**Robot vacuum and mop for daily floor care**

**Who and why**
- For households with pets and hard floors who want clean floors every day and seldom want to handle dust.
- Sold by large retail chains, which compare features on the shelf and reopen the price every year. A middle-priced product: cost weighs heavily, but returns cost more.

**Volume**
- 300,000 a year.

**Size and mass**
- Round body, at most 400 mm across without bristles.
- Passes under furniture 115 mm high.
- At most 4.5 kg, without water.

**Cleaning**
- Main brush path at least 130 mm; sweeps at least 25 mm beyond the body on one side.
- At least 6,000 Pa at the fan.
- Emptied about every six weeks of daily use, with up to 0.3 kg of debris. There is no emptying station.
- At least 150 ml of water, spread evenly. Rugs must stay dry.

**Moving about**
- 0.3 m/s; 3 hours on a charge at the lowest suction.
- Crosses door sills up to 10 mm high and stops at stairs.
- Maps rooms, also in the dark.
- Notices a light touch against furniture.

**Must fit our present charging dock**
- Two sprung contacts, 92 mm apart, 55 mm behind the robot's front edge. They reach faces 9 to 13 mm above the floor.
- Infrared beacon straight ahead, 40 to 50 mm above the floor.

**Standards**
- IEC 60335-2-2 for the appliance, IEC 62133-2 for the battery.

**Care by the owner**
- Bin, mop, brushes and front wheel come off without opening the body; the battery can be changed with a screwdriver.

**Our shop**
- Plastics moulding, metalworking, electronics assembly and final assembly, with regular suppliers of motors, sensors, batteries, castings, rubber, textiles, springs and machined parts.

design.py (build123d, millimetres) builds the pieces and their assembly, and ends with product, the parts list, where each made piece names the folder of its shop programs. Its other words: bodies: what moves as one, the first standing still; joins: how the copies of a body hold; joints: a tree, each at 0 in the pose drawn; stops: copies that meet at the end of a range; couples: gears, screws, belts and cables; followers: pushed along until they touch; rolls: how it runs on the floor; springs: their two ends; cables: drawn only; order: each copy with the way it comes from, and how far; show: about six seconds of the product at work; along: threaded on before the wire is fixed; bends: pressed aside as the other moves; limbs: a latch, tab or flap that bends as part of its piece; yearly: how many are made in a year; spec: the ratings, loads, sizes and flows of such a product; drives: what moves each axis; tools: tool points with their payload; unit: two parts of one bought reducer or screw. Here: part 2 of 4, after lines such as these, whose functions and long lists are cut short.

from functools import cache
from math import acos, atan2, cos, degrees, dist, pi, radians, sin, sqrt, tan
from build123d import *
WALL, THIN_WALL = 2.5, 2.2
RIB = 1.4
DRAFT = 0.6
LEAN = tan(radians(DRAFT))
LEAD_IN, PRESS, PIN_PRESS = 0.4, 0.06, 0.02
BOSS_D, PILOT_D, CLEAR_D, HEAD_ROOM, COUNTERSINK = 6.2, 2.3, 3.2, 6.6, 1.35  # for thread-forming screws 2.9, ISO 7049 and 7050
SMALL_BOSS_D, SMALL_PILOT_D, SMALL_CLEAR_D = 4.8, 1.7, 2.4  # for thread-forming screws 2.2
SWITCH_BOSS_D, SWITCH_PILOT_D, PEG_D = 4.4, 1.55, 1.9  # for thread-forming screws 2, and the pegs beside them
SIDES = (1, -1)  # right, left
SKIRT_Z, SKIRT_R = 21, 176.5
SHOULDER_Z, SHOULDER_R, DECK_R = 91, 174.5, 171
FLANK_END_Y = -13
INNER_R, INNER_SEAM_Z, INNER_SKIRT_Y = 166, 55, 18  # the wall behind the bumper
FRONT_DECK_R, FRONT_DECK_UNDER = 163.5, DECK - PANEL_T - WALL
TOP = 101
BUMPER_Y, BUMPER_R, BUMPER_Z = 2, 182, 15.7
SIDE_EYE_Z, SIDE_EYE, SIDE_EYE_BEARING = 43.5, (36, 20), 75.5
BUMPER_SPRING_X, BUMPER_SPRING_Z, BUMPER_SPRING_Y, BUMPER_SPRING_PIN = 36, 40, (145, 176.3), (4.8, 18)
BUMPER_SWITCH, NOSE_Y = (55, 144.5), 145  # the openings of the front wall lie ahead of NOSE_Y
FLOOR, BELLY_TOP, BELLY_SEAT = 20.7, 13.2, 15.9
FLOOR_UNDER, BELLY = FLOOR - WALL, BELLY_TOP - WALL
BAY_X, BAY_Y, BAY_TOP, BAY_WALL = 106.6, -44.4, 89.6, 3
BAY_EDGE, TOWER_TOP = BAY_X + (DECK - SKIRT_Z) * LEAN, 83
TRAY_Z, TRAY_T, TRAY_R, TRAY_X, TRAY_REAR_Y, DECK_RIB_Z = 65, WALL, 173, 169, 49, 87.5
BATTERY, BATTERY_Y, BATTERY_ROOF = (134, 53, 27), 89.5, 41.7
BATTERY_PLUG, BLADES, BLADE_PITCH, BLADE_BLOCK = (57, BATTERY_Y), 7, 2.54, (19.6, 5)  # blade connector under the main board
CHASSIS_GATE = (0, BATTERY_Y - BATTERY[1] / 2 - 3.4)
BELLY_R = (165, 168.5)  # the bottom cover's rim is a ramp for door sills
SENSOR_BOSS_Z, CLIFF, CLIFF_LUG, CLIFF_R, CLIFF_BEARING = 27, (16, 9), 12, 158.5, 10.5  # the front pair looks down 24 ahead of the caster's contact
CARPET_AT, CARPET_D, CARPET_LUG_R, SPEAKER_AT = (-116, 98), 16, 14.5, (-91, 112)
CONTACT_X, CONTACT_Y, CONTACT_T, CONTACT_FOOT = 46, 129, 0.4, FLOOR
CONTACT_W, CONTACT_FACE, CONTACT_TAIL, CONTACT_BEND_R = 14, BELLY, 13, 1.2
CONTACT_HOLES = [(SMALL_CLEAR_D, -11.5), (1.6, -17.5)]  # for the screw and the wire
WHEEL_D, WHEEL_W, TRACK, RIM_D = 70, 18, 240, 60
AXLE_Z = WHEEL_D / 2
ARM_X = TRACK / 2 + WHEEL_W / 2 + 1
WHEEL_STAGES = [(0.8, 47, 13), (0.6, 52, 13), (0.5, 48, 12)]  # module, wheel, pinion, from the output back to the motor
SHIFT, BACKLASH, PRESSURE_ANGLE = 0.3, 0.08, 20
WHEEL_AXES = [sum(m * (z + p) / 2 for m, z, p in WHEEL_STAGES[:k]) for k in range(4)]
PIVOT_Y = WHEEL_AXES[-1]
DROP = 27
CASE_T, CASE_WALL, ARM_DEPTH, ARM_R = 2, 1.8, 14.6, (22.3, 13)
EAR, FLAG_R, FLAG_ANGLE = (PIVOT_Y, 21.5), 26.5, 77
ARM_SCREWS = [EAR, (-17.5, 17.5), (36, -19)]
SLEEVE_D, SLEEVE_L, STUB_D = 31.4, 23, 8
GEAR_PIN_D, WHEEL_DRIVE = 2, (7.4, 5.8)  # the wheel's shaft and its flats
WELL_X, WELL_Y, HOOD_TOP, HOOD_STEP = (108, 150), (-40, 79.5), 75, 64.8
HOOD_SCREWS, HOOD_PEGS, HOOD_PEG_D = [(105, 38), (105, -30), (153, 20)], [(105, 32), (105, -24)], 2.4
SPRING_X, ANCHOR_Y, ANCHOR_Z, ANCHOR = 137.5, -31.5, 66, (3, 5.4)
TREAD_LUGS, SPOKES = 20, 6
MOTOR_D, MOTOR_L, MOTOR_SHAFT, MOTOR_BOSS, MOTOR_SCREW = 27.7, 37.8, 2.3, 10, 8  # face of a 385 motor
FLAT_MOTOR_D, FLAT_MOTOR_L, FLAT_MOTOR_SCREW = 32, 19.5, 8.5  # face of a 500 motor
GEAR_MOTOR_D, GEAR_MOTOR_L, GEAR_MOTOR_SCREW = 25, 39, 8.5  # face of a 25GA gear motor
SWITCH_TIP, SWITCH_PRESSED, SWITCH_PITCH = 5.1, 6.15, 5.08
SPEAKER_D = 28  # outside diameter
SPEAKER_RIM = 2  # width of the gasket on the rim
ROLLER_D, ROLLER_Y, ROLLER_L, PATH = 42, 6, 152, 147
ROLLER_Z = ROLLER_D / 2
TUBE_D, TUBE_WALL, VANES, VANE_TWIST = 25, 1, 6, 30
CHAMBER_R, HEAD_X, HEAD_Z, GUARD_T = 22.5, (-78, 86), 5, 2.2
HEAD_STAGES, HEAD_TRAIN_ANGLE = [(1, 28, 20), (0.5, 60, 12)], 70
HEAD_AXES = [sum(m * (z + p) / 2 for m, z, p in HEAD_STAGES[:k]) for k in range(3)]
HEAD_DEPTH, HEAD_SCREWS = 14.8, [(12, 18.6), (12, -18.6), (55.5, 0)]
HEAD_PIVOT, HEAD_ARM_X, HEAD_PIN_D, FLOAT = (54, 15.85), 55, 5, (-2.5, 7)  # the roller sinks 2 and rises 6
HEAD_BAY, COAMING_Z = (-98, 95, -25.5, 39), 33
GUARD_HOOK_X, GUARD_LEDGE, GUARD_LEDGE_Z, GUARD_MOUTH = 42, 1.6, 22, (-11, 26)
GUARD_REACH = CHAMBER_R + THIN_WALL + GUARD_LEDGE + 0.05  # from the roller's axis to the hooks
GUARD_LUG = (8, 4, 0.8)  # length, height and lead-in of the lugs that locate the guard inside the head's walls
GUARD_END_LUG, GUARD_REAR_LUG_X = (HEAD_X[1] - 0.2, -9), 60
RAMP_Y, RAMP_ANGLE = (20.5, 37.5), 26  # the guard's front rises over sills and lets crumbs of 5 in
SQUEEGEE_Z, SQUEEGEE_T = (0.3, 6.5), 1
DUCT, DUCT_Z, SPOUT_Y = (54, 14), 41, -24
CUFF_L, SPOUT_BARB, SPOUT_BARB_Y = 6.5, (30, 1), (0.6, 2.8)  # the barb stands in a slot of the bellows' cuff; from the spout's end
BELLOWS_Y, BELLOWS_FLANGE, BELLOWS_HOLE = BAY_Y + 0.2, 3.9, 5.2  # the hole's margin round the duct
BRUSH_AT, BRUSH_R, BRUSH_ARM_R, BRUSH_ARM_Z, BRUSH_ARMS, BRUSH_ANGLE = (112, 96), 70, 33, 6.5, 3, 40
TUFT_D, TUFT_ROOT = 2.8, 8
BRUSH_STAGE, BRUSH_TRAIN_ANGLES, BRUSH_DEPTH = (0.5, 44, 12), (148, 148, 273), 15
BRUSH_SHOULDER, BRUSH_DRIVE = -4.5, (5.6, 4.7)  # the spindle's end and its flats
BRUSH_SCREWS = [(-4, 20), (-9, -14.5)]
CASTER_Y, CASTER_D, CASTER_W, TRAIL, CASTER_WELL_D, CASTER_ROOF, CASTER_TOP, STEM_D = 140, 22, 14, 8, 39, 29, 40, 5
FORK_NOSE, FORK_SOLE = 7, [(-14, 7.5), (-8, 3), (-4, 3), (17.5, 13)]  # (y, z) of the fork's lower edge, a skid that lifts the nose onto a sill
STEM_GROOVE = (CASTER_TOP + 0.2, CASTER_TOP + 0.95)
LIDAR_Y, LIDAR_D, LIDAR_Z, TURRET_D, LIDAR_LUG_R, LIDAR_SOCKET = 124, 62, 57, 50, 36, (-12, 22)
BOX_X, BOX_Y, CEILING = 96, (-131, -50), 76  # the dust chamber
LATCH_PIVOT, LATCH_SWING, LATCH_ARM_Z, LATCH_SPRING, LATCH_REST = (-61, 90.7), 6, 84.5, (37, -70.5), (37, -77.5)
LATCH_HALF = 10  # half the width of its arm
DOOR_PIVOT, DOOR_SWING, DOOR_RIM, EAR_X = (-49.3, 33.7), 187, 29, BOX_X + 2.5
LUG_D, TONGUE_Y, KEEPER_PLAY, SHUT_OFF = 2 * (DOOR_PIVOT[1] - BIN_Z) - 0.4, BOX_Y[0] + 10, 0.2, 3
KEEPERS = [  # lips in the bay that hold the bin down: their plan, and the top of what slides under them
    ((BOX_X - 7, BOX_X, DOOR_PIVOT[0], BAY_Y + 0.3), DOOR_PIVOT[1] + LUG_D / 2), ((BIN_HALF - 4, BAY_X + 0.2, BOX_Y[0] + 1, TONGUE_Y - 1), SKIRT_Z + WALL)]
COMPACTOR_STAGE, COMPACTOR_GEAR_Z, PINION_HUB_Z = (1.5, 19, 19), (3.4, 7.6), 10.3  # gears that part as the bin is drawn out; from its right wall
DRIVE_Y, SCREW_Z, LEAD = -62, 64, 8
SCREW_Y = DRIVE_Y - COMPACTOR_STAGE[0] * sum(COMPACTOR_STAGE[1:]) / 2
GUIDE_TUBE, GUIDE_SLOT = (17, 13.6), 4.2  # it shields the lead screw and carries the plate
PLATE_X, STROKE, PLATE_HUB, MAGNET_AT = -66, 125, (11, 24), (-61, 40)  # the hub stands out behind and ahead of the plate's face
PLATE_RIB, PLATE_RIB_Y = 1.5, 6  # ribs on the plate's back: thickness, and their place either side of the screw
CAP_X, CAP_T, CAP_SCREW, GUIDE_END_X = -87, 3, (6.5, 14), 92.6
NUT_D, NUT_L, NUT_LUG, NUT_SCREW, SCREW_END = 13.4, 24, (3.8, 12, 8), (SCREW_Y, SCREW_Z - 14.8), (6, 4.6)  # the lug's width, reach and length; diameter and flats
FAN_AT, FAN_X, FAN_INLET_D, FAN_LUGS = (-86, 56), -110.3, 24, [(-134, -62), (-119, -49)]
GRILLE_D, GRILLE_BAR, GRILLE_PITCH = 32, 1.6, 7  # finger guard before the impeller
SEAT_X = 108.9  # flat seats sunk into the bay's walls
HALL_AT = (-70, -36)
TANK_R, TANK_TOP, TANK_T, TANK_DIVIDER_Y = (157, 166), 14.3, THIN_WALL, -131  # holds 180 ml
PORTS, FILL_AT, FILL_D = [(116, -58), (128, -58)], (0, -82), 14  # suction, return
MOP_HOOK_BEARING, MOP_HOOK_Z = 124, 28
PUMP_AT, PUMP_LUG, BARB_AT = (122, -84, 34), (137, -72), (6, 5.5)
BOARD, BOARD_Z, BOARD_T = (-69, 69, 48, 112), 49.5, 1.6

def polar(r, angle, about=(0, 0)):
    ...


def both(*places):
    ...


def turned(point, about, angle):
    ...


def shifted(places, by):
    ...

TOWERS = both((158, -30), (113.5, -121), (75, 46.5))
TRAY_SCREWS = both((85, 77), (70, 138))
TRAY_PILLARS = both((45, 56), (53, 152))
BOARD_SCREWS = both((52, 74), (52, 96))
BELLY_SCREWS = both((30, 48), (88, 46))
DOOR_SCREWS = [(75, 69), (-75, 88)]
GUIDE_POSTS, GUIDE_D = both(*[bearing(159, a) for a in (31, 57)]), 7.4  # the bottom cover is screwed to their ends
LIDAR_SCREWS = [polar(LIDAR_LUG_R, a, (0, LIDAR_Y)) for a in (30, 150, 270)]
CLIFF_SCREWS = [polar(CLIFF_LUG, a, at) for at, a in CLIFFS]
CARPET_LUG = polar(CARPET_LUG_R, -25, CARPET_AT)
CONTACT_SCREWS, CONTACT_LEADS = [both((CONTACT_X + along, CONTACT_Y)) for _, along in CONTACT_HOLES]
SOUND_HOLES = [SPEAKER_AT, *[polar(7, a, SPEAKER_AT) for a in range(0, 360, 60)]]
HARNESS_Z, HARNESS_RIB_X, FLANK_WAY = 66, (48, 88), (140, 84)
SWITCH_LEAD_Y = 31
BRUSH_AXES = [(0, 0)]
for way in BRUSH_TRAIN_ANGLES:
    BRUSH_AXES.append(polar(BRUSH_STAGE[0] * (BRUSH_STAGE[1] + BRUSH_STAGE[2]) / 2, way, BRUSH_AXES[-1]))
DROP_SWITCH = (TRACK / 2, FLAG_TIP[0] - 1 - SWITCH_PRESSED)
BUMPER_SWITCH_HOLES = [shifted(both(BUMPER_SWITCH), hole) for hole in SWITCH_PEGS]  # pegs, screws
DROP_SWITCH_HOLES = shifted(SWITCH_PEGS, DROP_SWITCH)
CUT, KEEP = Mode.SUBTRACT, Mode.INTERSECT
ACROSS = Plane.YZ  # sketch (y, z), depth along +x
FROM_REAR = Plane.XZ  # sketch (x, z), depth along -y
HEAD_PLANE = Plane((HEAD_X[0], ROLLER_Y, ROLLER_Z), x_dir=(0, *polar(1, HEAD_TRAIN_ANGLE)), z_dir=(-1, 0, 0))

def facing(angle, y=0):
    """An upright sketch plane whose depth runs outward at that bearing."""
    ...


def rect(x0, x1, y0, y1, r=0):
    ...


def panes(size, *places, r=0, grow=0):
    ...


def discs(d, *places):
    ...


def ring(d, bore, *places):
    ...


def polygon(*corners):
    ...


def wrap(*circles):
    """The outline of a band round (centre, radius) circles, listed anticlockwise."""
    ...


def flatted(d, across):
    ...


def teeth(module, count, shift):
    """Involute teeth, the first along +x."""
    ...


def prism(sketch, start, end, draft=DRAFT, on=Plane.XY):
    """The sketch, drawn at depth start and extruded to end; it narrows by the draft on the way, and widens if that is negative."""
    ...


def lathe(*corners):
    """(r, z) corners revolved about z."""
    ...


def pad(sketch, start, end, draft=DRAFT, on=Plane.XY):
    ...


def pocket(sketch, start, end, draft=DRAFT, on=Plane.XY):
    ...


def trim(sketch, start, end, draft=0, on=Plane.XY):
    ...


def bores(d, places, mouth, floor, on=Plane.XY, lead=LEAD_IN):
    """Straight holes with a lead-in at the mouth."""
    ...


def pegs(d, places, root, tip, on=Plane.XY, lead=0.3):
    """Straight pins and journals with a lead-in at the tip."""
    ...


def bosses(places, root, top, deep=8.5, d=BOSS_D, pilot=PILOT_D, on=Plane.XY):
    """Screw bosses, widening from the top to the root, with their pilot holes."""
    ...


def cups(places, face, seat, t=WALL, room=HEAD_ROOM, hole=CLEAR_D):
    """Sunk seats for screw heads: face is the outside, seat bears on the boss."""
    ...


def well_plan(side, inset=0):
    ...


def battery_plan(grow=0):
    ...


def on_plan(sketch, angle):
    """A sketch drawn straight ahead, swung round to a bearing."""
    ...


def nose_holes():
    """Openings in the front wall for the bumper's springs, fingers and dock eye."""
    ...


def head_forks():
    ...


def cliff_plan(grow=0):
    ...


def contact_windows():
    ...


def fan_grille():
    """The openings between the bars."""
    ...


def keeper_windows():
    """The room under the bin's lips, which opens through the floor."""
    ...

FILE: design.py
def make_chassis():
    mid, bay_end = FLOOR - 1, SHOULDER_R - WALL - 0.2
    drive_holes = [(DRIVE_Y + s * GEAR_MOTOR_SCREW, SCREW_Z) for s in SIDES]
    brush_screws = shifted(BRUSH_SCREWS, BRUSH_AT)
    with BuildPart() as chassis:
        pad((discs(2 * SKIRT_R - 1.6) & rect(-200, 200, -200, FLANK_END_Y + 0.8)) + discs(2 * INNER_R + 1), FLOOR_UNDER, FLOOR, 0)
        # front wall, open where the wheel wells reach it
        arcs = ring(2 * INNER_R + 0.8, 2 * INNER_R - 4.4)
        pad(arcs & rect(-200, 200, FLANK_END_Y - 2.5, INNER_SKIRT_Y + 3), mid, INNER_SEAM_Z - 0.2)
        pad(arcs & (rect(-200, 200, INNER_SKIRT_Y - 0.2, 57) + rect(-200, 200, WELL_Y[1] + 2.5, 200)), mid, TRAY_Z)
        pocket(rect(155, 170, 37, 45), TRAY_Z, SIDE_EYE_Z - 4)  # way of the wall eye's lead
        pocket(nose_holes(), NOSE_Y, 170, 0, facing(0))
        # the bin's bay
        bay = rect(-BAY_X - BAY_WALL, BAY_X + BAY_WALL, -200, BAY_Y + 1) + rect(-200, 200, BAY_Y, BAY_Y + BAY_WALL) - rect(-BAY_X, BAY_X, -201, BAY_Y)
        pad(bay & discs(2 * bay_end), mid, BAY_TOP)  # its front wall runs across and braces the flanks
        pocket(panes((14, 6), *both((FLANK_WAY[0], BAY_Y + 1))), BAY_TOP, FLANK_WAY[1] - 3)
        ribs = both(*[(x, BAY_Y + 9) for x in HARNESS_RIB_X])
        pad(panes((RIB, 15.6), *ribs), HARNESS_Z + 3, mid, -DRAFT)
        pocket(panes((4, 10.2), *shifted(ribs, (0, -0.6))), HARNESS_Z + 3, HARNESS_Z - 1.5)  # notches for the harness
        pocket(rect(-LATCH_HALF - 2, LATCH_HALF + 2, BAY_Y - 1, BAY_Y + 4), BAY_TOP, LATCH_ARM_Z - 4)
        pocket(panes(DUCT, (0, DUCT_Z), r=3, grow=BELLOWS_HOLE), -BAY_Y + 1, -BAY_Y - 4, 0, FROM_REAR)
        flare, mouth = TONGUE_Y + 13, TONGUE_Y + 1
        rail = [(EAR_X + 0.2, BAY_Y + 1), (EAR_X + 0.2, flare), (EAR_X + 3.5, mouth), (EAR_X + 5.1, mouth), (EAR_X + 1.8, flare), (EAR_X + 1.8, BAY_Y + 1)]
        for s in SIDES:  # rails that guide the bin by its door's ears, and lips over its hinge lugs and its door's tongues
            pad(polygon(*[(s * x, y) for x, y in rail]), mid, FLOOR + 5)
            for (x0, x1, y0, y1), top in KEEPERS:
                pad(rect(s * x0, s * x1, y0, y1), top + KEEPER_PLAY, top + KEEPER_PLAY + WALL)
        add(keeper_windows(), mode=CUT)
        pocket(discs(GEAR_MOTOR_D + 1, (DRIVE_Y, SCREW_Z)), SEAT_X, SEAT_X + 1, 0, ACROSS)
        pocket(discs(7.2, (DRIVE_Y, SCREW_Z)) + discs(3.4, *drive_holes), SEAT_X, BAY_X - 1, 0, ACROSS)
        pocket(discs(GRILLE_D + 12, FAN_AT), -SEAT_X, -SEAT_X - 1, 0, ACROSS)
        pocket(fan_grille(), -SEAT_X, -BAY_X + 1, 0, ACROSS)
        # towers for the top cover's screws
        pad(discs(HEAD_ROOM + 3, *TOWERS), TOWER_TOP, mid, -DRAFT)
        pocket(discs(HEAD_ROOM, *TOWERS), TOWER_TOP - WALL, FLOOR_UNDER, -DRAFT)
        pocket(discs(CLEAR_D, *TOWERS), TOWER_TOP, TOWER_TOP - WALL, 0)
        # wheel wells, with the arms' bearings and the springs' anchors
        for s in SIDES:
            pad(well_plan(s), AXLE_Z, FLOOR_UNDER, -DRAFT)
            pad(rect(s * (WELL_X[0] - 0.2), s * (WELL_X[1] + 0.2), BAY_Y + 2, WELL_Y[0] + 0.8), AXLE_Z, mid, -DRAFT)
            pad(rect(s * (WELL_X[0] - 2), s * (WELL_X[0] + THIN_WALL), PIVOT_Y - 9, PIVOT_Y + 9), FLOOR_UNDER, FLOOR_UNDER - 1.5, 0)
            ledge = rect(s * (ARM_X + 1.5), s * 160, -60, ANCHOR_Y + 5.5)
            pocket(well_plan(s, THIN_WALL), AXLE_Z, FLOOR)
            pocket(well_plan(s, THIN_WALL + 0.15) - ledge, FLOOR, FLOOR_UNDER - 2, 0)
            pocket(discs(SLEEVE_D + 0.4, (PIVOT_Y, AXLE_Z)), s * (WELL_X[0] - 1.5), s * (WELL_X[0] + 3), 0, ACROSS)
            pocket(discs(STUB_D + 0.3, (PIVOT_Y, AXLE_Z)), s * (WELL_X[1] - 3), s * (WELL_X[1] + 1), 0, ACROSS)
        anchors = both((SPRING_X, ANCHOR_Y))
        pad(panes((ANCHOR[0] + 0.2, 10.6), *shifted(anchors, (0, -0.2))), ANCHOR_Z - 5, mid, -DRAFT)
        pad(panes((ANCHOR[0], 3), *both((SPRING_X, WELL_Y[0] + THIN_WALL))), AXLE_Z, mid, -DRAFT)
        pad(panes(ANCHOR, *anchors, r=1.2), HOOD_TOP - 2.5, ANCHOR_Z - 6, -DRAFT)  # the spring draws its hook down toward the shoulder
        pad(panes((3.2, 7), *both(*HOOD_PEGS)), AXLE_Z, mid, -DRAFT)
        pegs(HOOD_PEG_D, both(*HOOD_PEGS), AXLE_Z, AXLE_Z + WALL)
        bosses(both(*HOOD_SCREWS), mid, AXLE_Z, 13)
        # head bay and the forks over its trunnions
        coaming = rect(HEAD_BAY[0] - WALL, HEAD_BAY[1] + WALL, HEAD_BAY[2] - WALL, HEAD_BAY[3] + WALL, 3 + WALL)
        pad(coaming - panes((DUCT[0] + 18, 10), (0, HEAD_BAY[2])), mid, COAMING_Z)
        pocket(rect(*HEAD_BAY, 3) + panes((4, 24), *both((HEAD_ARM_X, HEAD_PIVOT[0] - 7.5))), FLOOR_UNDER, COAMING_Z, -DRAFT)
        pad(head_forks(), FLOOR_UNDER, BELLY_TOP)
        pocket(wrap((HEAD_PIVOT, HEAD_PIN_D / 2 + 0.15), ((HEAD_PIVOT[0], 5), HEAD_PIN_D / 2 + 0.25)), -65, 65, 0, ACROSS)
        # battery well and caster well
        pad(battery_plan(WALL) + discs(CASTER_WELL_D + 2 * WALL, (0, CASTER_Y)), mid, CASTER_ROOF + WALL)
        pad(battery_plan(WALL), mid, BATTERY_ROOF + WALL)
        pad(battery_plan(WALL), FLOOR_UNDER, BELLY_TOP)
        pad(discs(4.4, CHASSIS_GATE), FLOOR_UNDER, BELLY_TOP)
        pad(ring(CASTER_WELL_D + 4, CASTER_WELL_D + 0.2, (0, CASTER_Y)), FLOOR_UNDER, BELLY_TOP)  # backs the bottom cover's nose
        pocket(battery_plan(), BELLY_TOP, BATTERY_ROOF)
        pocket(discs(CASTER_WELL_D, (0, CASTER_Y)), FLOOR_UNDER, CASTER_ROOF)
        pad(discs(STEM_D + 4.4, (0, CASTER_Y)), CASTER_ROOF + 1, CASTER_TOP)
        bores(STEM_D + 0.2, [(0, CASTER_Y)], CASTER_ROOF, CASTER_TOP)
        pocket(discs(STEM_D + 0.8, (0, CASTER_Y)), CASTER_TOP, CASTER_TOP - 1, 30)  # cone that closes the grip ring when the caster is pulled
        pocket(panes(BLADE_BLOCK, BATTERY_PLUG, grow=0.3), BATTERY_ROOF - 0.5, BATTERY_ROOF + WALL, 0)
        bosses(BOARD_SCREWS, BATTERY_ROOF + 1, BOARD_Z, 6.3, SMALL_BOSS_D, SMALL_PILOT_D)
        # posts and bosses above the floor
        bosses(TRAY_SCREWS, mid, TRAY_Z)
        pocket(discs(3.9, *TRAY_SCREWS), FLOOR_UNDER, TRAY_Z - 9.7)
        bosses(CLIFF_SCREWS + FAN_LUGS + [PUMP_LUG, HALL_AT, CARPET_LUG], mid, SENSOR_BOSS_Z, 9)
        pegs(PEG_D, BUMPER_SWITCH_HOLES[0], mid, FLOOR + 4)
        pad(discs(SWITCH_BOSS_D, *BUMPER_SWITCH_HOLES[1]), FLOOR_UNDER, FLOOR - 5)
        bores(SWITCH_PILOT_D, BUMPER_SWITCH_HOLES[1], FLOOR, FLOOR - 5, lead=0.2)
        seats = both((BUMPER_SPRING_X, BUMPER_SPRING_Y[0]))
        pad(panes((10.6, 2), *shifted(seats, (0, -1))) + panes((1.6, 5.6), *shifted(seats, (4.5, 0.8)), *shifted(seats, (-4.5, 0.8))), BUMPER_SPRING_Z + 4, mid, -DRAFT)
        pad(panes((7.6, 1.8), *shifted(seats, (0, 2.6))), BUMPER_SPRING_Z - 3.1, mid, -DRAFT)
        pad(ring(SPEAKER_D + 3.2, SPEAKER_D + 0.2, SPEAKER_AT), mid, FLOOR + 2.8, 0)
        pocket(discs(SPEAKER_D - 2 * SPEAKER_RIM, SPEAKER_AT), FLOOR, FLOOR - 1, 0)
        pad(rect(PUMP_AT[0] - 7, PUMP_AT[0] + 7, PUMP_AT[1] - 8, PUMP_AT[1] - 6), mid, PUMP_AT[2] - 9)
        for s in SIDES:  # ledges and windows for the tank's hooks
            pad(on_plan(rect(-6, 6, TANK_R[1] + 0.2, TANK_R[1] + 2.2), s * MOP_HOOK_BEARING), MOP_HOOK_Z, mid, -DRAFT)
            pocket(on_plan(rect(-4.3, 4.3, TANK_R[1] - 3, TANK_R[1] + 0.05), s * MOP_HOOK_BEARING), FLOOR_UNDER, FLOOR, 0)
        # posts and bosses under the floor
        pad(panes((GUIDE_D + 5, 1.8), *GUIDE_POSTS) + panes((1.8, GUIDE_D + 5), *GUIDE_POSTS), FLOOR_UNDER, BUMPER_Z + 0.3, 0)
        pegs(GUIDE_D, GUIDE_POSTS, FLOOR_UNDER, BELLY_TOP)
        pad(discs(BOSS_D, *BELLY_SCREWS, *DOOR_SCREWS, *GUIDE_POSTS), mid, BELLY_SEAT + 10)
        bores(PILOT_D, GUIDE_POSTS, BELLY_TOP, BELLY_SEAT + 8.7, lead=0.3)
        pad(discs(SMALL_BOSS_D, *CONTACT_SCREWS), FLOOR_UNDER, FLOOR - 5.5)
        bores(SMALL_PILOT_D, CONTACT_SCREWS, FLOOR, FLOOR - 5.5, lead=0.2)
        bosses(BELLY_SCREWS + DOOR_SCREWS, FLOOR_UNDER, BELLY_SEAT, 8.5)
        pad(discs(BOSS_D, *brush_screws), FLOOR_UNDER, BELLY_TOP)
        bores(PILOT_D, brush_screws, FLOOR, BELLY_TOP, lead=0.3)
        pad(discs(CARPET_D + 3.8, CARPET_AT), FLOOR_UNDER, BELLY_TOP)
        bores(CARPET_D + 0.4, [CARPET_AT], FLOOR, BELLY_TOP)
        pocket(cliff_plan(0.2) + discs(14.4, BRUSH_AT) + discs(5, *SOUND_HOLES) + discs(8, *PORTS) + contact_windows(), FLOOR_UNDER, FLOOR, 0)
    return chassis.part


def battery_door_plan(grow=0):
    return battery_plan(0.9 + grow) + panes((18, 12), *[(x * 0.96, y) for x, y in DOOR_SCREWS], r=3, grow=grow)


def make_bottom_cover():
    outline = discs(2 * BELLY_R[1] + 6) & (rect(-WELL_X[0] + 1, WELL_X[0] - 1, HEAD_BAY[3], 200) + rect(-200, 200, WELL_Y[1], 200))
    with BuildPart() as cover:
        pad(outline, BELLY_TOP, BELLY, 25)
        add(lathe((0, BELLY), (BELLY_R[0], BELLY), (BELLY_R[1], BELLY_TOP - 0.5), (BELLY_R[1], BELLY_TOP), (0, BELLY_TOP)), mode=KEEP)
        pad(panes((1.6, 36), *both((WELL_X[0] - 4, HEAD_BAY[3] + 20))), BELLY_TOP - 1, FLOOR_UNDER - 1.7)
        cups(BELLY_SCREWS, BELLY, BELLY_SEAT)
        bores(CLEAR_D, GUIDE_POSTS, BELLY, BELLY_TOP, lead=COUNTERSINK)
        pocket(battery_door_plan(0.3) + discs(CASTER_WELL_D, (0, CASTER_Y)) + discs(14.4, BRUSH_AT) + discs(CARPET_D + 1, CARPET_AT) + discs(4, *SOUND_HOLES)
               + cliff_plan(0.3) + contact_windows() + discs(7, *TOWERS[-2:]), BELLY, BELLY_TOP, 0)
    return cover.part


def make_battery_door():
    with BuildPart() as door:
        pad(battery_door_plan(), BELLY, BELLY_TOP, 0)
        cups(DOOR_SCREWS, BELLY, BELLY_SEAT, room=6)
    return door.part


def make_lidar_tray():
    top, (baffle_x, baffle_y) = TRAY_Z + TRAY_T, TRAY_PILLARS[0]
    outline = discs(2 * TRAY_R) & (rect(-TRAY_X, TRAY_X, INNER_SKIRT_Y + 0.4, 200) - rect(-WELL_X[1] - 1, WELL_X[1] + 1, 0, TRAY_REAR_Y))
    with BuildPart() as tray:
        pad(outline - discs(TURRET_D + 3, (0, LIDAR_Y)) - discs(CLEAR_D, *TRAY_SCREWS) - discs(HEAD_ROOM + 5, *TOWERS), TRAY_Z, top, 0)
        pad(discs(3.2, *TRAY_PILLARS), FRONT_DECK_UNDER, top - 1, -DRAFT)  # props under the deck
        bosses(LIDAR_SCREWS, TRAY_Z + 1, LIDAR_Z + 2)
        pad(rect(-baffle_x, baffle_x, baffle_y - 1, baffle_y + 1), top - 1, DECK_RIB_Z - 4)  # baffle behind the lidar
    return tray.part


def make_charging_contact():
    """A stepped strip: it is dropped through the floor with its lead on, and its face lies flush in the bottom cover's window."""
    face, half, r, t = CONTACT_FACE, CONTACT_W / 2, CONTACT_BEND_R, CONTACT_T
    with BuildPart() as contact:
        with BuildSketch(ACROSS) as side:
            Polygon((half, face), (half, face + t), (-half + t, face + t), (-half + t, CONTACT_FOOT + t), (-half - CONTACT_TAIL, CONTACT_FOOT + t), (-half - CONTACT_TAIL, CONTACT_FOOT), (-half, CONTACT_FOOT), (-half, face), align=None)
            corner = lambda y, z: side.vertices().sort_by_distance((y, z))[0]
            fillet([corner(-half + t, face + t), corner(-half, CONTACT_FOOT)], r)
            fillet([corner(-half, face), corner(-half + t, CONTACT_FOOT + t)], r + t)
        extrude(amount=half, both=True)
        trim(rect(-half, half, -half - CONTACT_TAIL, half, 1), 0, CONTACT_FOOT + 1)
        for d, y in CONTACT_HOLES:
            pocket(discs(d, (0, y)), CONTACT_FOOT - 1, CONTACT_FOOT + 1, 0)
    return contact.part


# Gears

def toothed(stage, which, start, end, hub=0, web=2.2):
    """Adds a stage's wheel (1) or pinion (2); with a hub it is cored to a web that lies at start."""
    module, count = stage[0], stage[which]
    shift = 0 if min(stage[1:]) > 17 else SHIFT if which == 2 else -SHIFT
    pad(teeth(module, count, shift), start, end, 0)
    if hub:
        pocket(ring(module * (count - 2.5 + 2 * shift) - 3.2, hub), end, start + web * (1 if end > start else -1))


def make_motor_pinion():
    with BuildPart() as pinion:
        toothed(WHEEL_STAGES[2], 2, 0, 4.2)
        bores(MOTOR_SHAFT - 0.04, [(0, 0)], 0, 4.2, lead=0.2)
    return pinion.part

def make_first_gear():
    with BuildPart() as gear:
        toothed(WHEEL_STAGES[2], 1, 6.5, 2.7, 5.5)
        toothed(WHEEL_STAGES[1], 2, 6.5, ARM_DEPTH - 0.2)
        pad(discs(5), CASE_T + 0.1, 3, 0)
        bores(GEAR_PIN_D + 0.1, [(0, 0)], CASE_T + 0.1, ARM_DEPTH, lead=0.2)
    return gear.part


def make_second_gear():
    with BuildPart() as gear:
        toothed(WHEEL_STAGES[1], 1, 9.2, 14, 6)
        toothed(WHEEL_STAGES[0], 2, 9.2, CASE_T + 0.2)
        pad(discs(5), 13, ARM_DEPTH - 0.1, 0)
        bores(GEAR_PIN_D + 0.1, [(0, 0)], CASE_T + 0.2, ARM_DEPTH, lead=0.2)
    return gear.part


def make_output_gear():
    with BuildPart() as gear:
        toothed(WHEEL_STAGES[0], 1, 2.6, 8.6, 9.6, 2.6)
        pad(discs(12), CASE_T, 2.6, 0)
        pegs(10.04, [(0, 0)], CASE_T, -3)  # seat of a bearing 6800
        pad(discs(9.4), -3, -4.5, 2)
        pad(discs(8.09), -4.5, -9.5)  # seat of a bearing 688
        pad(flatted(*WHEEL_DRIVE), -9.5, -15, 1)
        pocket(discs(PILOT_D + 0.15), -15, -5.5, 1)
        pocket(discs(5.4), 8.6, -3.5)
    return gear.part


# Wheel modules

def arm_plan(inset=0):
    return wrap(((0, 0), ARM_R[0] - inset), ((PIVOT_Y, 0), ARM_R[1] - inset))


def arm_lugs():
    return wrap((EAR, 3.4), ((EAR[0], EAR[1] - 12), 5)) + discs(6.8, *ARM_SCREWS[1:])


@cache
def make_right_arm():
    pivot, pins = (PIVOT_Y, 0), [(x, 0) for x in WHEEL_AXES[1:3]]
    with BuildPart() as arm:
        pad(arm_plan() + arm_lugs() + discs(SLEEVE_D + 2.4, pivot), 0, CASE_T)
        pad(arm_plan() - arm_plan(CASE_WALL + 0.1), 0, ARM_DEPTH)
        bosses(ARM_SCREWS, CASE_T, ARM_DEPTH - 2, 6, SMALL_BOSS_D + 0.8, SMALL_PILOT_D)
        pocket(discs(7.2, *ARM_SCREWS), ARM_DEPTH, ARM_DEPTH - 2, 0)
        pad(discs(23), 0, -5)
        pad(discs(20), -5, -9.5)
        bores(19 - PRESS, [(0, 0)], CASE_T, -3)  # bearing 6800
        bores(16 - PRESS, [(0, 0)], -9.5, -4.5)  # bearing 688
        pocket(discs(14.4), -3, -4.5, 0)
        pad(discs(SLEEVE_D + 2.4, pivot) + wrap((polar(SLEEVE_D / 2, FLAG_ANGLE, pivot), 1.19), (polar(FLAG_R - 1, FLAG_ANGLE, pivot), 1.1)), 0, 3.5 - SLEEVE_L)  # motor sleeve and the switch's flag
        pad(discs(SLEEVE_D + 0.04, pivot), 3.5 - SLEEVE_L, -SLEEVE_L)
        pocket(discs(MOTOR_D + 0.2, pivot), 0, -SLEEVE_L, -DRAFT)
        pocket(discs(MOTOR_BOSS + 0.1, pivot) + discs(2.8, *[(PIVOT_Y, s * MOTOR_SCREW) for s in SIDES]), 0, CASE_T, 0)
        pad(discs(4.4, pins[0]), 0, -0.8, 0)
        bores(GEAR_PIN_D - PIN_PRESS, pins, CASE_T, 0.2, lead=0.2)
    return arm.part


@cache
def make_right_arm_cover():
    top, pins = ARM_DEPTH + CASE_T, [(x, 0) for x in WHEEL_AXES[1:3]]
    with BuildPart() as cover:
        pad(arm_plan(ARM_DEPTH * LEAN) + arm_lugs(), ARM_DEPTH, top, 0)
        pad(discs(6.8, *ARM_SCREWS), ARM_DEPTH, ARM_DEPTH - 2, 0)
        pocket(discs(4.6, *ARM_SCREWS), top, ARM_DEPTH - 0.2, 0)
        pocket(discs(SMALL_CLEAR_D, *ARM_SCREWS), top, ARM_DEPTH - 2, 0)
        pad(discs(STUB_D + 3, (PIVOT_Y, 0)), top, top + 0.8, 0)
        pegs(STUB_D, [(PIVOT_Y, 0)], top, top + 3.8)
        pocket(discs(STUB_D - 3.6, (PIVOT_Y, 0)), ARM_DEPTH, top + 2)
        pad(discs(4.4, *pins), top, top + 0.8, 0)
        bores(GEAR_PIN_D + 0.05, pins, ARM_DEPTH, top - 0.3, lead=0.3)
    return cover.part


def mirrored(part, about):
    with BuildPart() as other:
        add(part)
        mirror(about=about, mode=Mode.REPLACE)
    return other.part


def make_left_arm():
    return mirrored(make_right_arm(), Plane.XZ)


def make_left_arm_cover():
    return mirrored(make_right_arm_cover(), Plane.XZ)


def wheel_rim():
    half = WHEEL_W / 2
    r = RIM_D / 2
    return lathe((0, -half), (r - 0.2, -half), (r, -1.5), (r + 0.8, -1), (r + 0.8, 1), (r, 1.5), (r - 0.2, half), (0, half))


def make_wheel():
    """z = 0 is the middle of the tread; the dish opens toward the arm, at +z."""
    half, web = WHEEL_W / 2, (-4.5, -2.5)
    with BuildPart() as wheel:
        add(wheel_rim())
        pocket(discs(RIM_D - 4), half, web[1])
        pocket(discs(RIM_D - 4), -half, web[0])
        with BuildSketch() as windows:
            with PolarLocations(19.5, SPOKES):
                Trapezoid(17, 11, 62, rotation=90)
            fillet(windows.vertices(), 2)
        pocket(windows.sketch, *web, 0)
        pad(Sketch() + [rect(5, RIM_D / 2 - 1, -0.8, 0.8).rotate(Axis.Z, 360 * (k + 0.5) / SPOKES) for k in range(SPOKES)], web[0], -half + 1.5)
        pad(discs(12), web[0], -6.5, 0)
        pad(discs(10.6), 0.5, web[1], -DRAFT)
        pocket(flatted(*[size + 0.1 for size in WHEEL_DRIVE]), 0.5, -5, 1)
        pocket(discs(CLEAR_D), -5, -6.5, 0)
    return wheel.part


def make_tyre():
    half, pitch = WHEEL_W / 2, 360 / TREAD_LUGS
    with BuildPart() as tyre:
        for s in SIDES:
            pad(discs(WHEEL_D), 0, s * half)
            grooves = [rect(WHEEL_D / 2 - 2, WHEEL_D / 2 + 1, -1.7, 1.7).rotate(Axis.Z, pitch * (k + 0.5 + s / 4)) for k in range(TREAD_LUGS)]
            pocket(Sketch() + grooves, s * half, s * 0.8)
        add(wheel_rim(), mode=CUT)
    return tyre.part


def hood_body(inset=0):
    profile = polygon((-50, 0), (90, 0), (90, HOOD_STEP - inset), (40 - 0.3 * inset, HOOD_STEP - inset), (24 - 0.3 * inset, HOOD_TOP - inset), (-50, HOOD_TOP - inset))
    return prism(well_plan(1, inset), AXLE_Z, TOP) & prism(profile, 100, 160, 0, ACROSS)


@cache
def make_right_hood():
    roof, ear_y = HOOD_STEP - 2, turned((EAR[0], AXLE_Z + EAR[1]), (PIVOT_Y, AXLE_Z), DROP)[0] - 3.4
    with BuildPart() as hood:
        add(hood_body())
        pad(Sketch() + [wrap(((x, y), 3.4), ((WELL_X[x > ARM_X], y), 4.5)) for x, y in HOOD_SCREWS + HOOD_PEGS], AXLE_Z, AXLE_Z + WALL, 0)
        add(hood_body(2), mode=CUT)
        pocket(discs(CLEAR_D, *HOOD_SCREWS), AXLE_Z, AXLE_Z + WALL, 0)
        bores(HOOD_PEG_D + 0.15, HOOD_PEGS, AXLE_Z, AXLE_Z + WALL, lead=0.3)
        pocket(rect(SPRING_X - 4.6, SPRING_X + 4.6, ANCHOR_Y - 4.5, EAR[0] + 5, 2), HOOD_TOP, roof - 0.5, 0)  # the spring is hooked on through here, once the hood is screwed down
        pocket(discs(SLEEVE_D + 0.4, (PIVOT_Y, AXLE_Z)), WELL_X[0] - 1, WELL_X[0] + 3, 0, ACROSS)
        pocket(discs(STUB_D + 0.3, (PIVOT_Y, AXLE_Z)), WELL_X[1] - 3, WELL_X[1] + 1, 0, ACROSS)
        stop_x = SPRING_X + 5.5, WELL_X[1] - 1
        pad(rect(*stop_x, -1, 1), AXLE_Z + ARM_R[0] - ARM_DEPTH * LEAN, HOOD_TOP - 1, -DRAFT)  # upper stop of the arm
        pad(rect(*stop_x, ear_y - 2, ear_y), AXLE_Z + 17, roof + 1, -DRAFT)  # lower stop
        pegs(PEG_D, DROP_SWITCH_HOLES[:1], roof + 1, roof - 4)
        pad(discs(SWITCH_BOSS_D, DROP_SWITCH_HOLES[1]), roof + 1, roof + 5)
        bores(SWITCH_PILOT_D, DROP_SWITCH_HOLES[1:], roof, roof + 5, lead=0.2)
        pocket(discs(3, *[(DROP_SWITCH[0] + s * SWITCH_PITCH, SWITCH_LEAD_Y) for s in SIDES]), HOOD_TOP, HOOD_STEP - 4, 0)  # ways of the switch's leads
    return hood.part


def make_left_hood():
    return mirrored(make_right_hood(), Plane.YZ)


# Cleaning head

def head_body(inset=0, low=HEAD_Z):
    r = CHAMBER_R + THIN_WALL - inset
    arch = discs(2 * r, (ROLLER_Y, ROLLER_Z)) + polygon((ROLLER_Y - r - 0.25, low), (ROLLER_Y + r + 0.25, low), polar(r, 1, (ROLLER_Y, ROLLER_Z)), polar(r, 179, (ROLLER_Y, ROLLER_Z)))
    ends = rect(HEAD_X[0] - THIN_WALL + inset * 1.05, HEAD_X[1] + THIN_WALL - inset, -50, 50)
    return prism(arch, -90, 95, 0, ACROSS) & prism(ends, low, 60)


def head_case_plan(inset=0):
    return wrap(((0, 0), 17.7 - inset), ((HEAD_AXES[1], 0), 17.8 - inset)) + wrap(((HEAD_AXES[1], 0), 17.8 - inset), ((HEAD_AXES[2], 0), 13.5 - inset))


def head_gear_side():
    """All that lies outboard of the inner face of the gear case's wall."""
    return prism(polygon((HEAD_X[0] + 0.9, 0), (HEAD_X[0] + 0.1, 80), (-120, 80), (-120, 0)), -60, 60, 0, FROM_REAR)


def guard_hooks():
    return [(s * GUARD_HOOK_X, way) for s in SIDES for way in SIDES]


def ramp_z(y):
    """The height of the joint between head and guard."""
    return HEAD_Z + max(y - RAMP_Y[0], 0) * tan(radians(RAMP_ANGLE))


def under_ramp(sunk=0):
    """All that lies under that joint, or under a face so much lower in the guard."""
    end, corner = RAMP_Y[1] + 3, RAMP_Y[0] + sunk * tan(radians(RAMP_ANGLE / 2))
    return prism(polygon((corner, 0), (end, 0), (end, ramp_z(end) - sunk / cos(radians(RAMP_ANGLE))), (corner, HEAD_Z - sunk)), -100, 100, 0, ACROSS)


def make_head_housing():
    motor, reach = (HEAD_AXES[2], 0), CHAMBER_R + THIN_WALL
    stop = turned((-30, FLOOR_UNDER), HEAD_PIVOT, FLOAT[1])
    sole = [turned((y, BELLY_TOP), HEAD_PIVOT, FLOAT[0]) for y in (ROLLER_Y + reach - 1, HEAD_PIVOT[0] - 9)]  # lower stop of the float
    spout_top, barb = DUCT_Z + DUCT[1] / 2 + 1.9, [SPOUT_Y + y for y in SPOUT_BARB_Y]
    arm = polygon(*sole, polar(HEAD_PIN_D / 2, -90, HEAD_PIVOT), polar(HEAD_PIN_D / 2, 90, HEAD_PIVOT), (ROLLER_Y + reach - 1, ROLLER_Z + 3))
    with BuildPart() as head:
        add(head_body())
        add(prism(head_case_plan() + discs(6.4, *HEAD_SCREWS) + discs(MOTOR_D + 3, motor), -1, THIN_WALL, 0, HEAD_PLANE) & head_gear_side())
        pad(panes(DUCT, (0, DUCT_Z), r=3, grow=2.2), -ROLLER_Y, -SPOUT_Y, DRAFT, FROM_REAR)
        add([head_body(THIN_WALL, HEAD_Z - 2), prism(panes(DUCT, (0, DUCT_Z), r=3), -SPOUT_Y, THIN_WALL - ROLLER_Y, DRAFT, FROM_REAR)], mode=CUT)
        pad(head_case_plan() - head_case_plan(CASE_WALL + 0.1), THIN_WALL - 0.2, HEAD_DEPTH, DRAFT, HEAD_PLANE)
        bosses(HEAD_SCREWS, THIN_WALL - 0.2, HEAD_DEPTH, 6, SMALL_BOSS_D, SMALL_PILOT_D, HEAD_PLANE)
        pad(discs(16.4), THIN_WALL - 0.4, 6, DRAFT, HEAD_PLANE)
        bores(13 - PRESS, [(0, 0)], 6, 1, HEAD_PLANE)  # bearing 686
        pocket(discs(MOTOR_D + 0.4, motor), -2, 0, 0, HEAD_PLANE)
        pocket(discs(10.6) + discs(MOTOR_BOSS + 0.1, motor) + discs(2.8, *[(motor[0], s * MOTOR_SCREW) for s in SIDES]), -1, THIN_WALL, 0, HEAD_PLANE)
        bores(GEAR_PIN_D - PIN_PRESS, [(HEAD_AXES[1], 0)], THIN_WALL, -0.1, HEAD_PLANE, 0.2)
        pocket(wrap(((ROLLER_Y, ROLLER_Z), 8.85), ((ROLLER_Y, 0), 9.1)), HEAD_X[1] - 1, HEAD_X[1] + 3, 0, ACROSS)  # seat of the roller's end cap
        for s in SIDES:
            add([prism(arm, -80, 80, 0, ACROSS) & prism(panes((2.6, 80), (s * HEAD_ARM_X, 40)), HEAD_PIVOT[1], end) for end in (0, 40)])
            pad(discs(HEAD_PIN_D, HEAD_PIVOT), s * HEAD_ARM_X - 4.7, s * HEAD_ARM_X + 4.7, 0, ACROSS)
            pad(rect(s * 60, s * 68, stop[0], ROLLER_Y - reach + 1), HEAD_Z, stop[1], 0)  # upper stop of the float
        pad(panes((10, 2 * GUARD_LEDGE), *[(x, ROLLER_Y + way * reach) for x, way in guard_hooks()]), HEAD_Z, GUARD_LEDGE_Z)
        pad(polygon((barb[0], spout_top - 0.5), (barb[1], spout_top - 0.5), (barb[1], spout_top + SPOUT_BARB[1]), (barb[1] - 0.7, spout_top + SPOUT_BARB[1]), (barb[0], spout_top)), -SPOUT_BARB[0] / 2, SPOUT_BARB[0] / 2, 0, ACROSS)
        add(under_ramp(), mode=CUT)
    return head.part


def make_head_gear_cover():
    with BuildPart() as cover:
        pad(head_case_plan(0.13) + discs(6, *HEAD_SCREWS), HEAD_DEPTH, HEAD_DEPTH + CASE_T, 0)
        pocket(discs(SMALL_CLEAR_D, *HEAD_SCREWS), HEAD_DEPTH, HEAD_DEPTH + CASE_T, 0)
        bores(6.2, [(0, 0)], HEAD_DEPTH, HEAD_DEPTH + CASE_T, lead=0.3)
        bores(GEAR_PIN_D + 0.05, [(HEAD_AXES[1], 0)], HEAD_DEPTH, HEAD_DEPTH + 1.2, lead=0.3)
    return cover.part


def make_head_gear():
    with BuildPart() as gear:
        toothed(HEAD_STAGES[1], 1, 6.7, 2.9, 5.5)
        toothed(HEAD_STAGES[0], 2, 6.7, 14.3, 5.5, 0.01)
        pad(discs(5), THIN_WALL + 0.1, HEAD_DEPTH - 0.1, 0)
        bores(GEAR_PIN_D + 0.1, [(0, 0)], THIN_WALL + 0.1, HEAD_DEPTH, lead=0.2)
    return gear.part


def make_roller_gear():
    with BuildPart() as gear:
        toothed(HEAD_STAGES[0], 1, 9.2, 14.2, 7.6)
        pad(discs(8), 9.2, 6)
        pegs(6.04, [(0, 0)], 6, -1)  # seat of a bearing 686
        pegs(6, [(0, 0)], 14, HEAD_DEPTH + CASE_T)
        pad(discs(7.4), 14.2, HEAD_DEPTH - 0.15, 0)
        pad(panes((4, 4), r=0.5), -1, -8)  # square pin that drives the roller
        pocket(discs(3), HEAD_DEPTH + CASE_T, 0.5)
    return gear.part


def make_roller_tube():
    with BuildPart() as tube:
        pad(ring(TUBE_D, TUBE_D - 2 * TUBE_WALL), -ROLLER_L / 2 + 1.6, ROLLER_L / 2 - 1.6, 0)
    return tube.part


def make_roller_sleeve():
    half = PATH / 2 - 1
    with BuildPart() as sleeve:
        with BuildSketch() as section:
            Circle(TUBE_D / 2 + 1.5)
            with PolarLocations(TUBE_D / 2, VANES):
                Rectangle(ROLLER_D / 2 - TUBE_D / 2 - 0.02, 1.4, align=(Align.MIN, Align.CENTER))
        add(Solid.extrude_linear_with_rotation(section.sketch.face(), (0, 0, 0), (0, 0, half), VANE_TWIST))
        mirror(about=Plane.XY)  # the vanes meet in chevrons
        pocket(discs(TUBE_D), -half, half, 0)
    return sleeve.part


def plug_body():
    """An end plug of the roller's tube; its outer face is z = 0."""
    pad(discs(TUBE_D + 2), 0, -1.6, 0)
    pegs(TUBE_D - 2 * TUBE_WALL - 0.2, [(0, 0)], -1.6, -9)
    pocket(ring(TUBE_D - 2 * TUBE_WALL - 3.6, 8), -9, -1.8)


def make_drive_plug():
    with BuildPart() as plug:
        plug_body()
        pocket(panes((4.3, 4.3), r=0.4), 0, -7.2)
        pocket(panes((4.3, 4.3), r=0.4), -0.5, 0, -45)
    return plug.part


def make_idle_plug():
    with BuildPart() as plug:
        plug_body()
        pad(discs(8), 0, 2, 0)
        pegs(6.04, [(0, 0)], 2, 7)  # seat of a bearing 686
        pocket(discs(3.2), -9, 5.4)
    return plug.part


def make_roller_cap():
    """z = 0 is the roller's end."""
    with BuildPart() as cap:
        pad(discs(24), 1.5, 3.5, 0)
        pad(discs(17.5), 3.5, 12.2)
        bores(13 - PRESS, [(0, 0)], 1.5, 7)  # bearing 686
        pocket(discs(11), 7, 10.2)
    return cap.part


def make_hair_seal():
    with BuildPart() as seal:
        pad(ring(24, 12), 0, 1, 0)
    return seal.part


def guard_lug():
    """It stands on z = 0 and bears with its +y face on the inside of the head's wall."""
    long, high, lead = GUARD_LUG
    with BuildPart() as lug:
        pad(rect(-long / 2, long / 2, -RIB, 0), -1.5, high)
        chamfer(lug.edges().group_by(Axis.Z)[-1].sort_by(Axis.Y)[-1], lead)
    return lug.part


def make_roller_guard():
    low, rear, cap_x = HEAD_Z - GUARD_T, ROLLER_Y - GUARD_REACH - 1.7, ROLLER_L / 2 + 3.8
    front_wall, rear_wall, seat = ROLLER_Y + CHAMBER_R, ROLLER_Y - CHAMBER_R, (GUARD_MOUTH[0] - 1, SQUEEGEE_Z[1])
    lug, heel = guard_lug(), polygon((rear_wall, HEAD_Z), (seat[0], HEAD_Z), seat, (rear_wall + 0.4, seat[1]), (rear_wall, seat[1] - 0.4))
    with BuildPart() as guard:
        pad(polygon((rear, HEAD_Z), (rear, HEAD_Z - 0.8), (rear + 3, low), (RAMP_Y[1], low), (RAMP_Y[1], ramp_z(RAMP_Y[1])), (RAMP_Y[0], HEAD_Z)), -100, 100, 0, ACROSS)
        add(under_ramp(GUARD_T), mode=CUT)
        trim(rect(HEAD_X[0] + 1, HEAD_X[1] + THIN_WALL, rear - 0.1, RAMP_Y[1] + 0.1, 6), 0, GUARD_LEDGE_Z)
        pad(rect(-PATH / 2 + 1, PATH / 2 - 1, GUARD_MOUTH[0] - 2, GUARD_MOUTH[0]), HEAD_Z, SQUEEGEE_Z[1], 0)  # seat of the squeegee
        pocket(rect(-PATH / 2, PATH / 2, *GUARD_MOUTH, 1), low, GUARD_LEDGE_Z, 0)
        for x, way in guard_hooks():
            y = lambda d: ROLLER_Y + way * (GUARD_REACH + d)
            pad(rect(x - 7, x + 7, y(0), y(1.5)), ramp_z(y(0)) - 0.3, GUARD_LEDGE_Z + 3, 0.5)
            ramp = tan(radians(40)) * (way > 0)  # the front barbs let go to a pull; the rear ones are the hinge
            barb = [(-1.3, 1.1 * ramp), (0.5, -0.7 * ramp), (0.5, 3), (0.1, 3), (-1.3, 0.5 + 0.7 * ramp)]
            pad(polygon(*[(y(d), GUARD_LEDGE_Z + z) for d, z in barb]), x - 4, x + 4, 0, ACROSS)
            pocket(rect(x - 4.2, x + 4.2, y(-2), y(0)), low, ramp_z(y(0)), 0)
        for s in SIDES:
            add(Pos(s * GUARD_HOOK_X, front_wall, ramp_z(front_wall)) * lug)  # hook and lug clasp the front wall
            pad(heel, s * GUARD_REAR_LUG_X - RIB / 2, s * GUARD_REAR_LUG_X + RIB / 2, 0, ACROSS)  # low, so that it leaves the rear wall as the guard swings open
        add(Pos(*GUARD_END_LUG, HEAD_Z) * Rot(Z=-90) * lug)  # keeps the roller on its square pin
        pad(panes((2.4, 17.4), (cap_x + 1.2, ROLLER_Y), (HEAD_X[1] + 1, ROLLER_Y)), HEAD_Z, ROLLER_Z - 5)  # saddles under the end cap
        pocket(discs(17.6, (ROLLER_Y, ROLLER_Z)), cap_x - 1, HEAD_X[1] + 3, 0, ACROSS)
    return guard.part


def make_squeegee():
    with BuildPart() as lip:
        pad(rect(-PATH / 2 + 1, PATH / 2 - 1, *SQUEEGEE_Z, 0.5), 0, SQUEEGEE_T, 0)
    return lip.part


def bellows_body(hollow=False):
    """z = 0 is the face of the bay's wall; the spout enters from +z."""
    spout = SPOUT_Y - BELLOWS_Y
    rows = [(0, 5.5, 2), (4, 5.5, 2), (7.5, 3.4, 1), (11, 5.4, 1), (14.5, 3.4, 1), (17.5, 5.4, 1), (spout, 3.4, 2), (spout + CUFF_L, 3.4, 2)]  # place, margin round the duct, wall
    return Solid.make_loft([panes(DUCT, r=3, grow=grow - hollow * wall).wire().moved(Pos(0, 0, z)) for z, grow, wall in rows], ruled=True)


def make_bellows():
    with BuildPart() as bellows:
        add(bellows_body())
        pad(panes(DUCT, r=3, grow=8), 0, -BELLOWS_FLANGE, 0)
        add(bellows_body(hollow=True), mode=CUT)
        pocket(panes(DUCT, r=3), 0, -BELLOWS_FLANGE, 0)
        pocket(rect(-SPOUT_BARB[0] / 2 - 0.2, SPOUT_BARB[0] / 2 + 0.2, 0, DUCT[1]), *[SPOUT_Y - BELLOWS_Y + y for y in SPOUT_BARB_Y], 0)
    return bellows.part


def make_inlet_gasket():
    with BuildPart() as gasket:
        pad(panes(DUCT, r=3, grow=6.5) - panes(DUCT, r=3), 0, 3, 0)
    return gasket.part


# Side brush

def brush_case_plan(inset=0):
    return wrap((BRUSH_AXES[0], 13.7 - inset), (BRUSH_AXES[2], 13.7 - inset), (BRUSH_AXES[3], 13.4 - inset))


def brush_motor_screws():
    return [polar(FLAT_MOTOR_SCREW, BRUSH_TRAIN_ANGLES[2] + a, BRUSH_AXES[3]) for a in (90, -90)]


def make_brush_case():
    with BuildPart() as case:
        pad(brush_case_plan() + discs(BOSS_D + 0.6, *BRUSH_SCREWS), 0, BRUSH_DEPTH)
        pocket(brush_case_plan(CASE_WALL + 0.1), BRUSH_DEPTH, CASE_WALL)
        pocket(discs(CLEAR_D, *BRUSH_SCREWS), 0, BRUSH_DEPTH, -DRAFT)
        pad(discs(14), 0, -4.2)
        bores(10 - PRESS, [(0, 0)], CASE_WALL, -4.2)  # sintered bush 6 x 10 x 6
        pad(discs(4.8, BRUSH_AXES[2]), CASE_WALL, 6.1)
        bores(GEAR_PIN_D - PIN_PRESS, BRUSH_AXES[1:2], CASE_WALL, 0, lead=0.2)
        bores(GEAR_PIN_D - PIN_PRESS, BRUSH_AXES[2:3], 6.1, 0, lead=0.2)
    return case.part


def make_brush_lid():
    with BuildPart() as lid:
        pad(brush_case_plan(0.15) + discs(BOSS_D + 0.3, *BRUSH_SCREWS), BRUSH_DEPTH, BRUSH_DEPTH + CASE_T, 0)
        pad(discs(4.6, BRUSH_AXES[1]), BRUSH_DEPTH, 10.2)
        pad(discs(4.6, BRUSH_AXES[2]), BRUSH_DEPTH, 14.4, 0)
        pad(discs(3, BRUSH_AXES[0]), BRUSH_DEPTH, 6.2)
        bores(GEAR_PIN_D + 0.05, BRUSH_AXES[1:2], 10.2, 16.1, lead=0.3)
        bores(GEAR_PIN_D + 0.05, BRUSH_AXES[2:3], 14.4, 16.1, lead=0.3)
        pocket(discs(CLEAR_D, *BRUSH_SCREWS) + discs(2.8, *brush_motor_screws()) + discs(8.1, BRUSH_AXES[3]), BRUSH_DEPTH, BRUSH_DEPTH + CASE_T, 0)
        pocket(discs(7, *BRUSH_SCREWS), BRUSH_DEPTH + CASE_T, BRUSH_DEPTH + 1, 0)
    return lid.part


def make_brush_gear():
    with BuildPart() as gear:
        toothed(BRUSH_STAGE, 2, 0, 4.5)
        toothed(BRUSH_STAGE, 1, 4.5, 8)
        bores(GEAR_PIN_D + 0.1, [(0, 0)], 0, 8, lead=0.2)
    return gear.part


def make_brush_spindle():
    end = BRUSH_ARM_Z + 1.5 - FLOOR
    with BuildPart() as spindle:
        toothed(BRUSH_STAGE, 1, 2.3, 6)
        pad(discs(8), CASE_WALL + 0.05, 2.3, 0)
        pegs(5.94, [(0, 0)], 2, BRUSH_SHOULDER, lead=0.15)
        pad(flatted(*BRUSH_DRIVE), BRUSH_SHOULDER, end, 0.8)
        pocket(discs(SMALL_PILOT_D + 0.15), end, end + 9.5, 1)
        pocket(discs(2.6), 6, end + 10.7)
    return spindle.part


def make_brush_hub():
    z = BRUSH_ARM_Z
    with BuildPart() as hub:
        add(lathe((4, z - 3), (9.5, z - 3), (12.5, z - 1), (12.5, z + 1), (10.5, z + 3), (5, z + 3.4), (4.8, FLOOR + BRUSH_SHOULDER), (0, FLOOR + BRUSH_SHOULDER), (0, z), (3.6, z)))
        for k in range(BRUSH_ARMS):
            arm = facing(90 - 360 * k / BRUSH_ARMS)
            pad(discs(6, (0, z)), 10, BRUSH_ARM_R, 1.2, arm)
            pocket(discs(TUFT_D, (0, z)), BRUSH_ARM_R, BRUSH_ARM_R - TUFT_ROOT, 0, arm)
        pocket(flatted(*[size + 0.04 for size in BRUSH_DRIVE]), FLOOR + BRUSH_SHOULDER, z + 1.5, 0.8)
        pocket(discs(SMALL_CLEAR_D), z, z + 1.5, 0)
    return hub.part


def make_bristle_tuft():
    reach, fall = BRUSH_R - BRUSH_ARM_R, BRUSH_ARM_Z
    with BuildPart() as tuft:
        pad(discs(TUFT_D), -TUFT_ROOT, 1.5, 0, ACROSS)
        for across, high in ((-3, 0.7), (-1.5, 0.55), (0, 0.55), (1.5, 0.55), (3, 0.7), (-2.2, 1.8), (-0.7, 1.9), (0.7, 1.9), (2.2, 1.8)):
            root, tip = Vector(0.8, across * 0.28, (high - 1.2) * 0.8), Vector(sqrt(reach ** 2 - across ** 2) - 0.2, across, high - fall)
            add(Solid.make_cylinder(0.5 - 0.01 * abs(across), (tip - root).length, Plane(root, z_dir=tip - root)))
    return tuft.part


# Caster

def fork_plan(wall):
    half = CASTER_W / 2 + 0.55 + wall
    return discs(2 * half, (0, FORK_NOSE)) + rect(-half, half, -TRAIL - 5 if wall else -20, FORK_NOSE)


def under_fork():
    return prism(polygon(*FORK_SOLE, (FORK_SOLE[-1][0], 0), (FORK_SOLE[0][0], 0)), -15, 15, 0, ACROSS)


def make_caster_fork():
    low, roof = FORK_SOLE[1][1], CASTER_D + 1.8
    with BuildPart() as fork:
        pad(fork_plan(WALL), low, roof + THIN_WALL)
        pocket(fork_plan(0), low, roof)
        add(under_fork(), mode=CUT)
        pad(discs(STEM_D + 5), roof + 1, CASTER_ROOF)
        bores(STEM_D - PRESS, [(0, 0)], roof, CASTER_ROOF)
        pocket(discs(3 - PRESS, (-TRAIL, CASTER_D / 2)), -12, 12, 0, ACROSS)
    return fork.part


def make_caster_roller():
    half, r = CASTER_W / 2, CASTER_D / 2
    with BuildPart() as roller:
        with BuildSketch(Plane.XZ):
            with BuildLine():
                ThreePointArc((r - 2.2, -half), (r, 0), (r - 2.2, half))
                Polyline((r - 2.2, half), (1.6, half), (1.6, -half), (r - 2.2, -half))
            make_face()
        revolve(axis=Axis.Z)
        for s in SIDES:
            pocket(ring(CASTER_D - 6.8, 6.4), s * half, s * 1)
    return roller.part


def stem_outline(groove=True):
    """(r, z) corners of the caster's stem; its groove takes a grip ring, so that the caster pulls out for cleaning."""
    r, head, (low, high) = STEM_D / 2, CASTER_D + 1.8, STEM_GROOVE
    neck = [(r, low), (2, low), (2, high), (r, high)] if groove else []
    return [(0, head - 1.5), (3.7, head - 1.5), (4, head - 1.2), (4, head), (r, head), *neck, (r, low + 2.2), (r - 0.4, low + 2.6), (0, low + 2.6)]


def make_caster_stem():
    with BuildPart() as stem:
        add(lathe(*stem_outline()))
    return stem.part


# Compactor

def hub_bore():
    """Round the guide tube, with a key that wipes its slot."""
    return (discs(GUIDE_TUBE[0] + 0.2) - rect(-NUT_LUG[0] / 2, NUT_LUG[0] / 2, -GUIDE_TUBE[0], -GUIDE_TUBE[1] / 2 - 0.1)).moved(Pos(SCREW_Y, SCREW_Z))


def make_compactor_plate():
    """z = 0 is its pressing face; the long hub takes the tilting moment, so that the nut only pushes."""
    y0, y1, z0, z1 = BOX_Y[0] + 1.8, BOX_Y[1] - 4, SKIRT_Z + WALL + 0.5, CEILING - 0.6
    screw, (back, nose), (wide, reach, long) = (SCREW_Y, SCREW_Z), PLATE_HUB, NUT_LUG
    upper, lower = [(SCREW_Y + s * (15.5 + 4 * k), 61) for s in SIDES for k in range(5)], [(SCREW_Y + 4 * k, 36.5) for k in range(-8, 6)]
    with BuildPart() as plate:
        pad(rect(y0, y1, z0, z1, 2), 0, -8)
        pocket(rect(y0 + 1.8, y1 - 1.8, z0 + 1.8, z1 - 1.8, 1), -8, -2)
        pad(discs(GUIDE_TUBE[0] + 5, screw), -1, nose)
        pad(discs(GUIDE_TUBE[0] + 5, screw) + discs(BOSS_D, NUT_SCREW) + rect(SCREW_Y - wide, SCREW_Y + wide, NUT_SCREW[1] + 1, SCREW_Z), -1, -back)
        pad(discs(13.4, MAGNET_AT), -1, -7)
        for s in SIDES:
            pad(panes((PLATE_RIB, SCREW_Z - z0 - 1), (SCREW_Y + s * PLATE_RIB_Y, (SCREW_Z + z0 + 1) / 2)), -1, -8)  # from the hub down to the rim
        pad(panes((y1 - y0 - 2, PLATE_RIB), ((y0 + y1) / 2, NUT_SCREW[1] + 1)), -1, -8)  # across, between the rows of slots
        pocket(panes((1.8, 17), *upper, *lower, r=0.8), 0, -2, 0)  # air passes to the filter
        pocket(hub_bore(), nose, -back, -DRAFT)
        pocket(rect(SCREW_Y - wide / 2 - 0.1, SCREW_Y + wide / 2 + 0.1, SCREW_Z - reach - 0.1, SCREW_Z), long - back, -back, -DRAFT)  # seat of the nut's lug
        pocket(discs(PILOT_D + 0.1, NUT_SCREW), -back, -1.5)
        bores(10.2, [MAGNET_AT], -7, -2, lead=0.3)
    return plate.part


def make_screw_coupling():
    """z = 0 is the bin's right wall; its teeth run into the motor's pinion at any angle as the bin slides home."""
    low, high = COMPACTOR_GEAR_Z
    with BuildPart() as coupling:
        toothed(COMPACTOR_STAGE, 1, low, high, 10, 1.8)
        pad(discs(14), 2.1, low, 0)
        pegs(10, [(0, 0)], 2.1, -3.2)
        pad(discs(9.2), -3.2, -9.6, 1)
        pocket(flatted(*[size + 0.04 for size in SCREW_END]), -3.5, -9.6, -DRAFT)
        pocket(discs(3.4), -3.5, -2, 0)
        pocket(discs(6.2), -2, high, -1)
    return coupling.part


def make_thrust_collar():
    """z = 0 is the bin's right wall; clamped between coupling and lead screw, it runs against the wall from inside and centres the guide tube's end."""
    with BuildPart() as collar:
        pad(discs(13.4), -3.05, -11, 1)
        pocket(discs(10.2), -3.05, -9.6, 1)
        pocket(discs(6.1), -9.6, -11, 0)
    return collar.part


def pinion_plans():
    """The teeth, the hub above them, and the bore for a D-shaft 4."""
    return teeth(COMPACTOR_STAGE[0], COMPACTOR_STAGE[2], 0), discs(10), discs(4.1) & rect(-3, 3, -3, 1.55)


def make_compactor_pinion():
    """z = 0 is the bin's right wall."""
    rim, hub, bore = pinion_plans()
    with BuildPart() as pinion:
        pad(rim, *COMPACTOR_GEAR_Z, 0)
        pad(hub, COMPACTOR_GEAR_Z[1], PINION_HUB_Z, 0)
        pocket(bore, COMPACTOR_GEAR_Z[0], PINION_HUB_Z, 0)
    return pinion.part


def cap_holes(start, end):
    along, across = CAP_SCREW
    return prism(discs(CLEAR_D, *both((across, along))), -start, -end, 0, FROM_REAR)
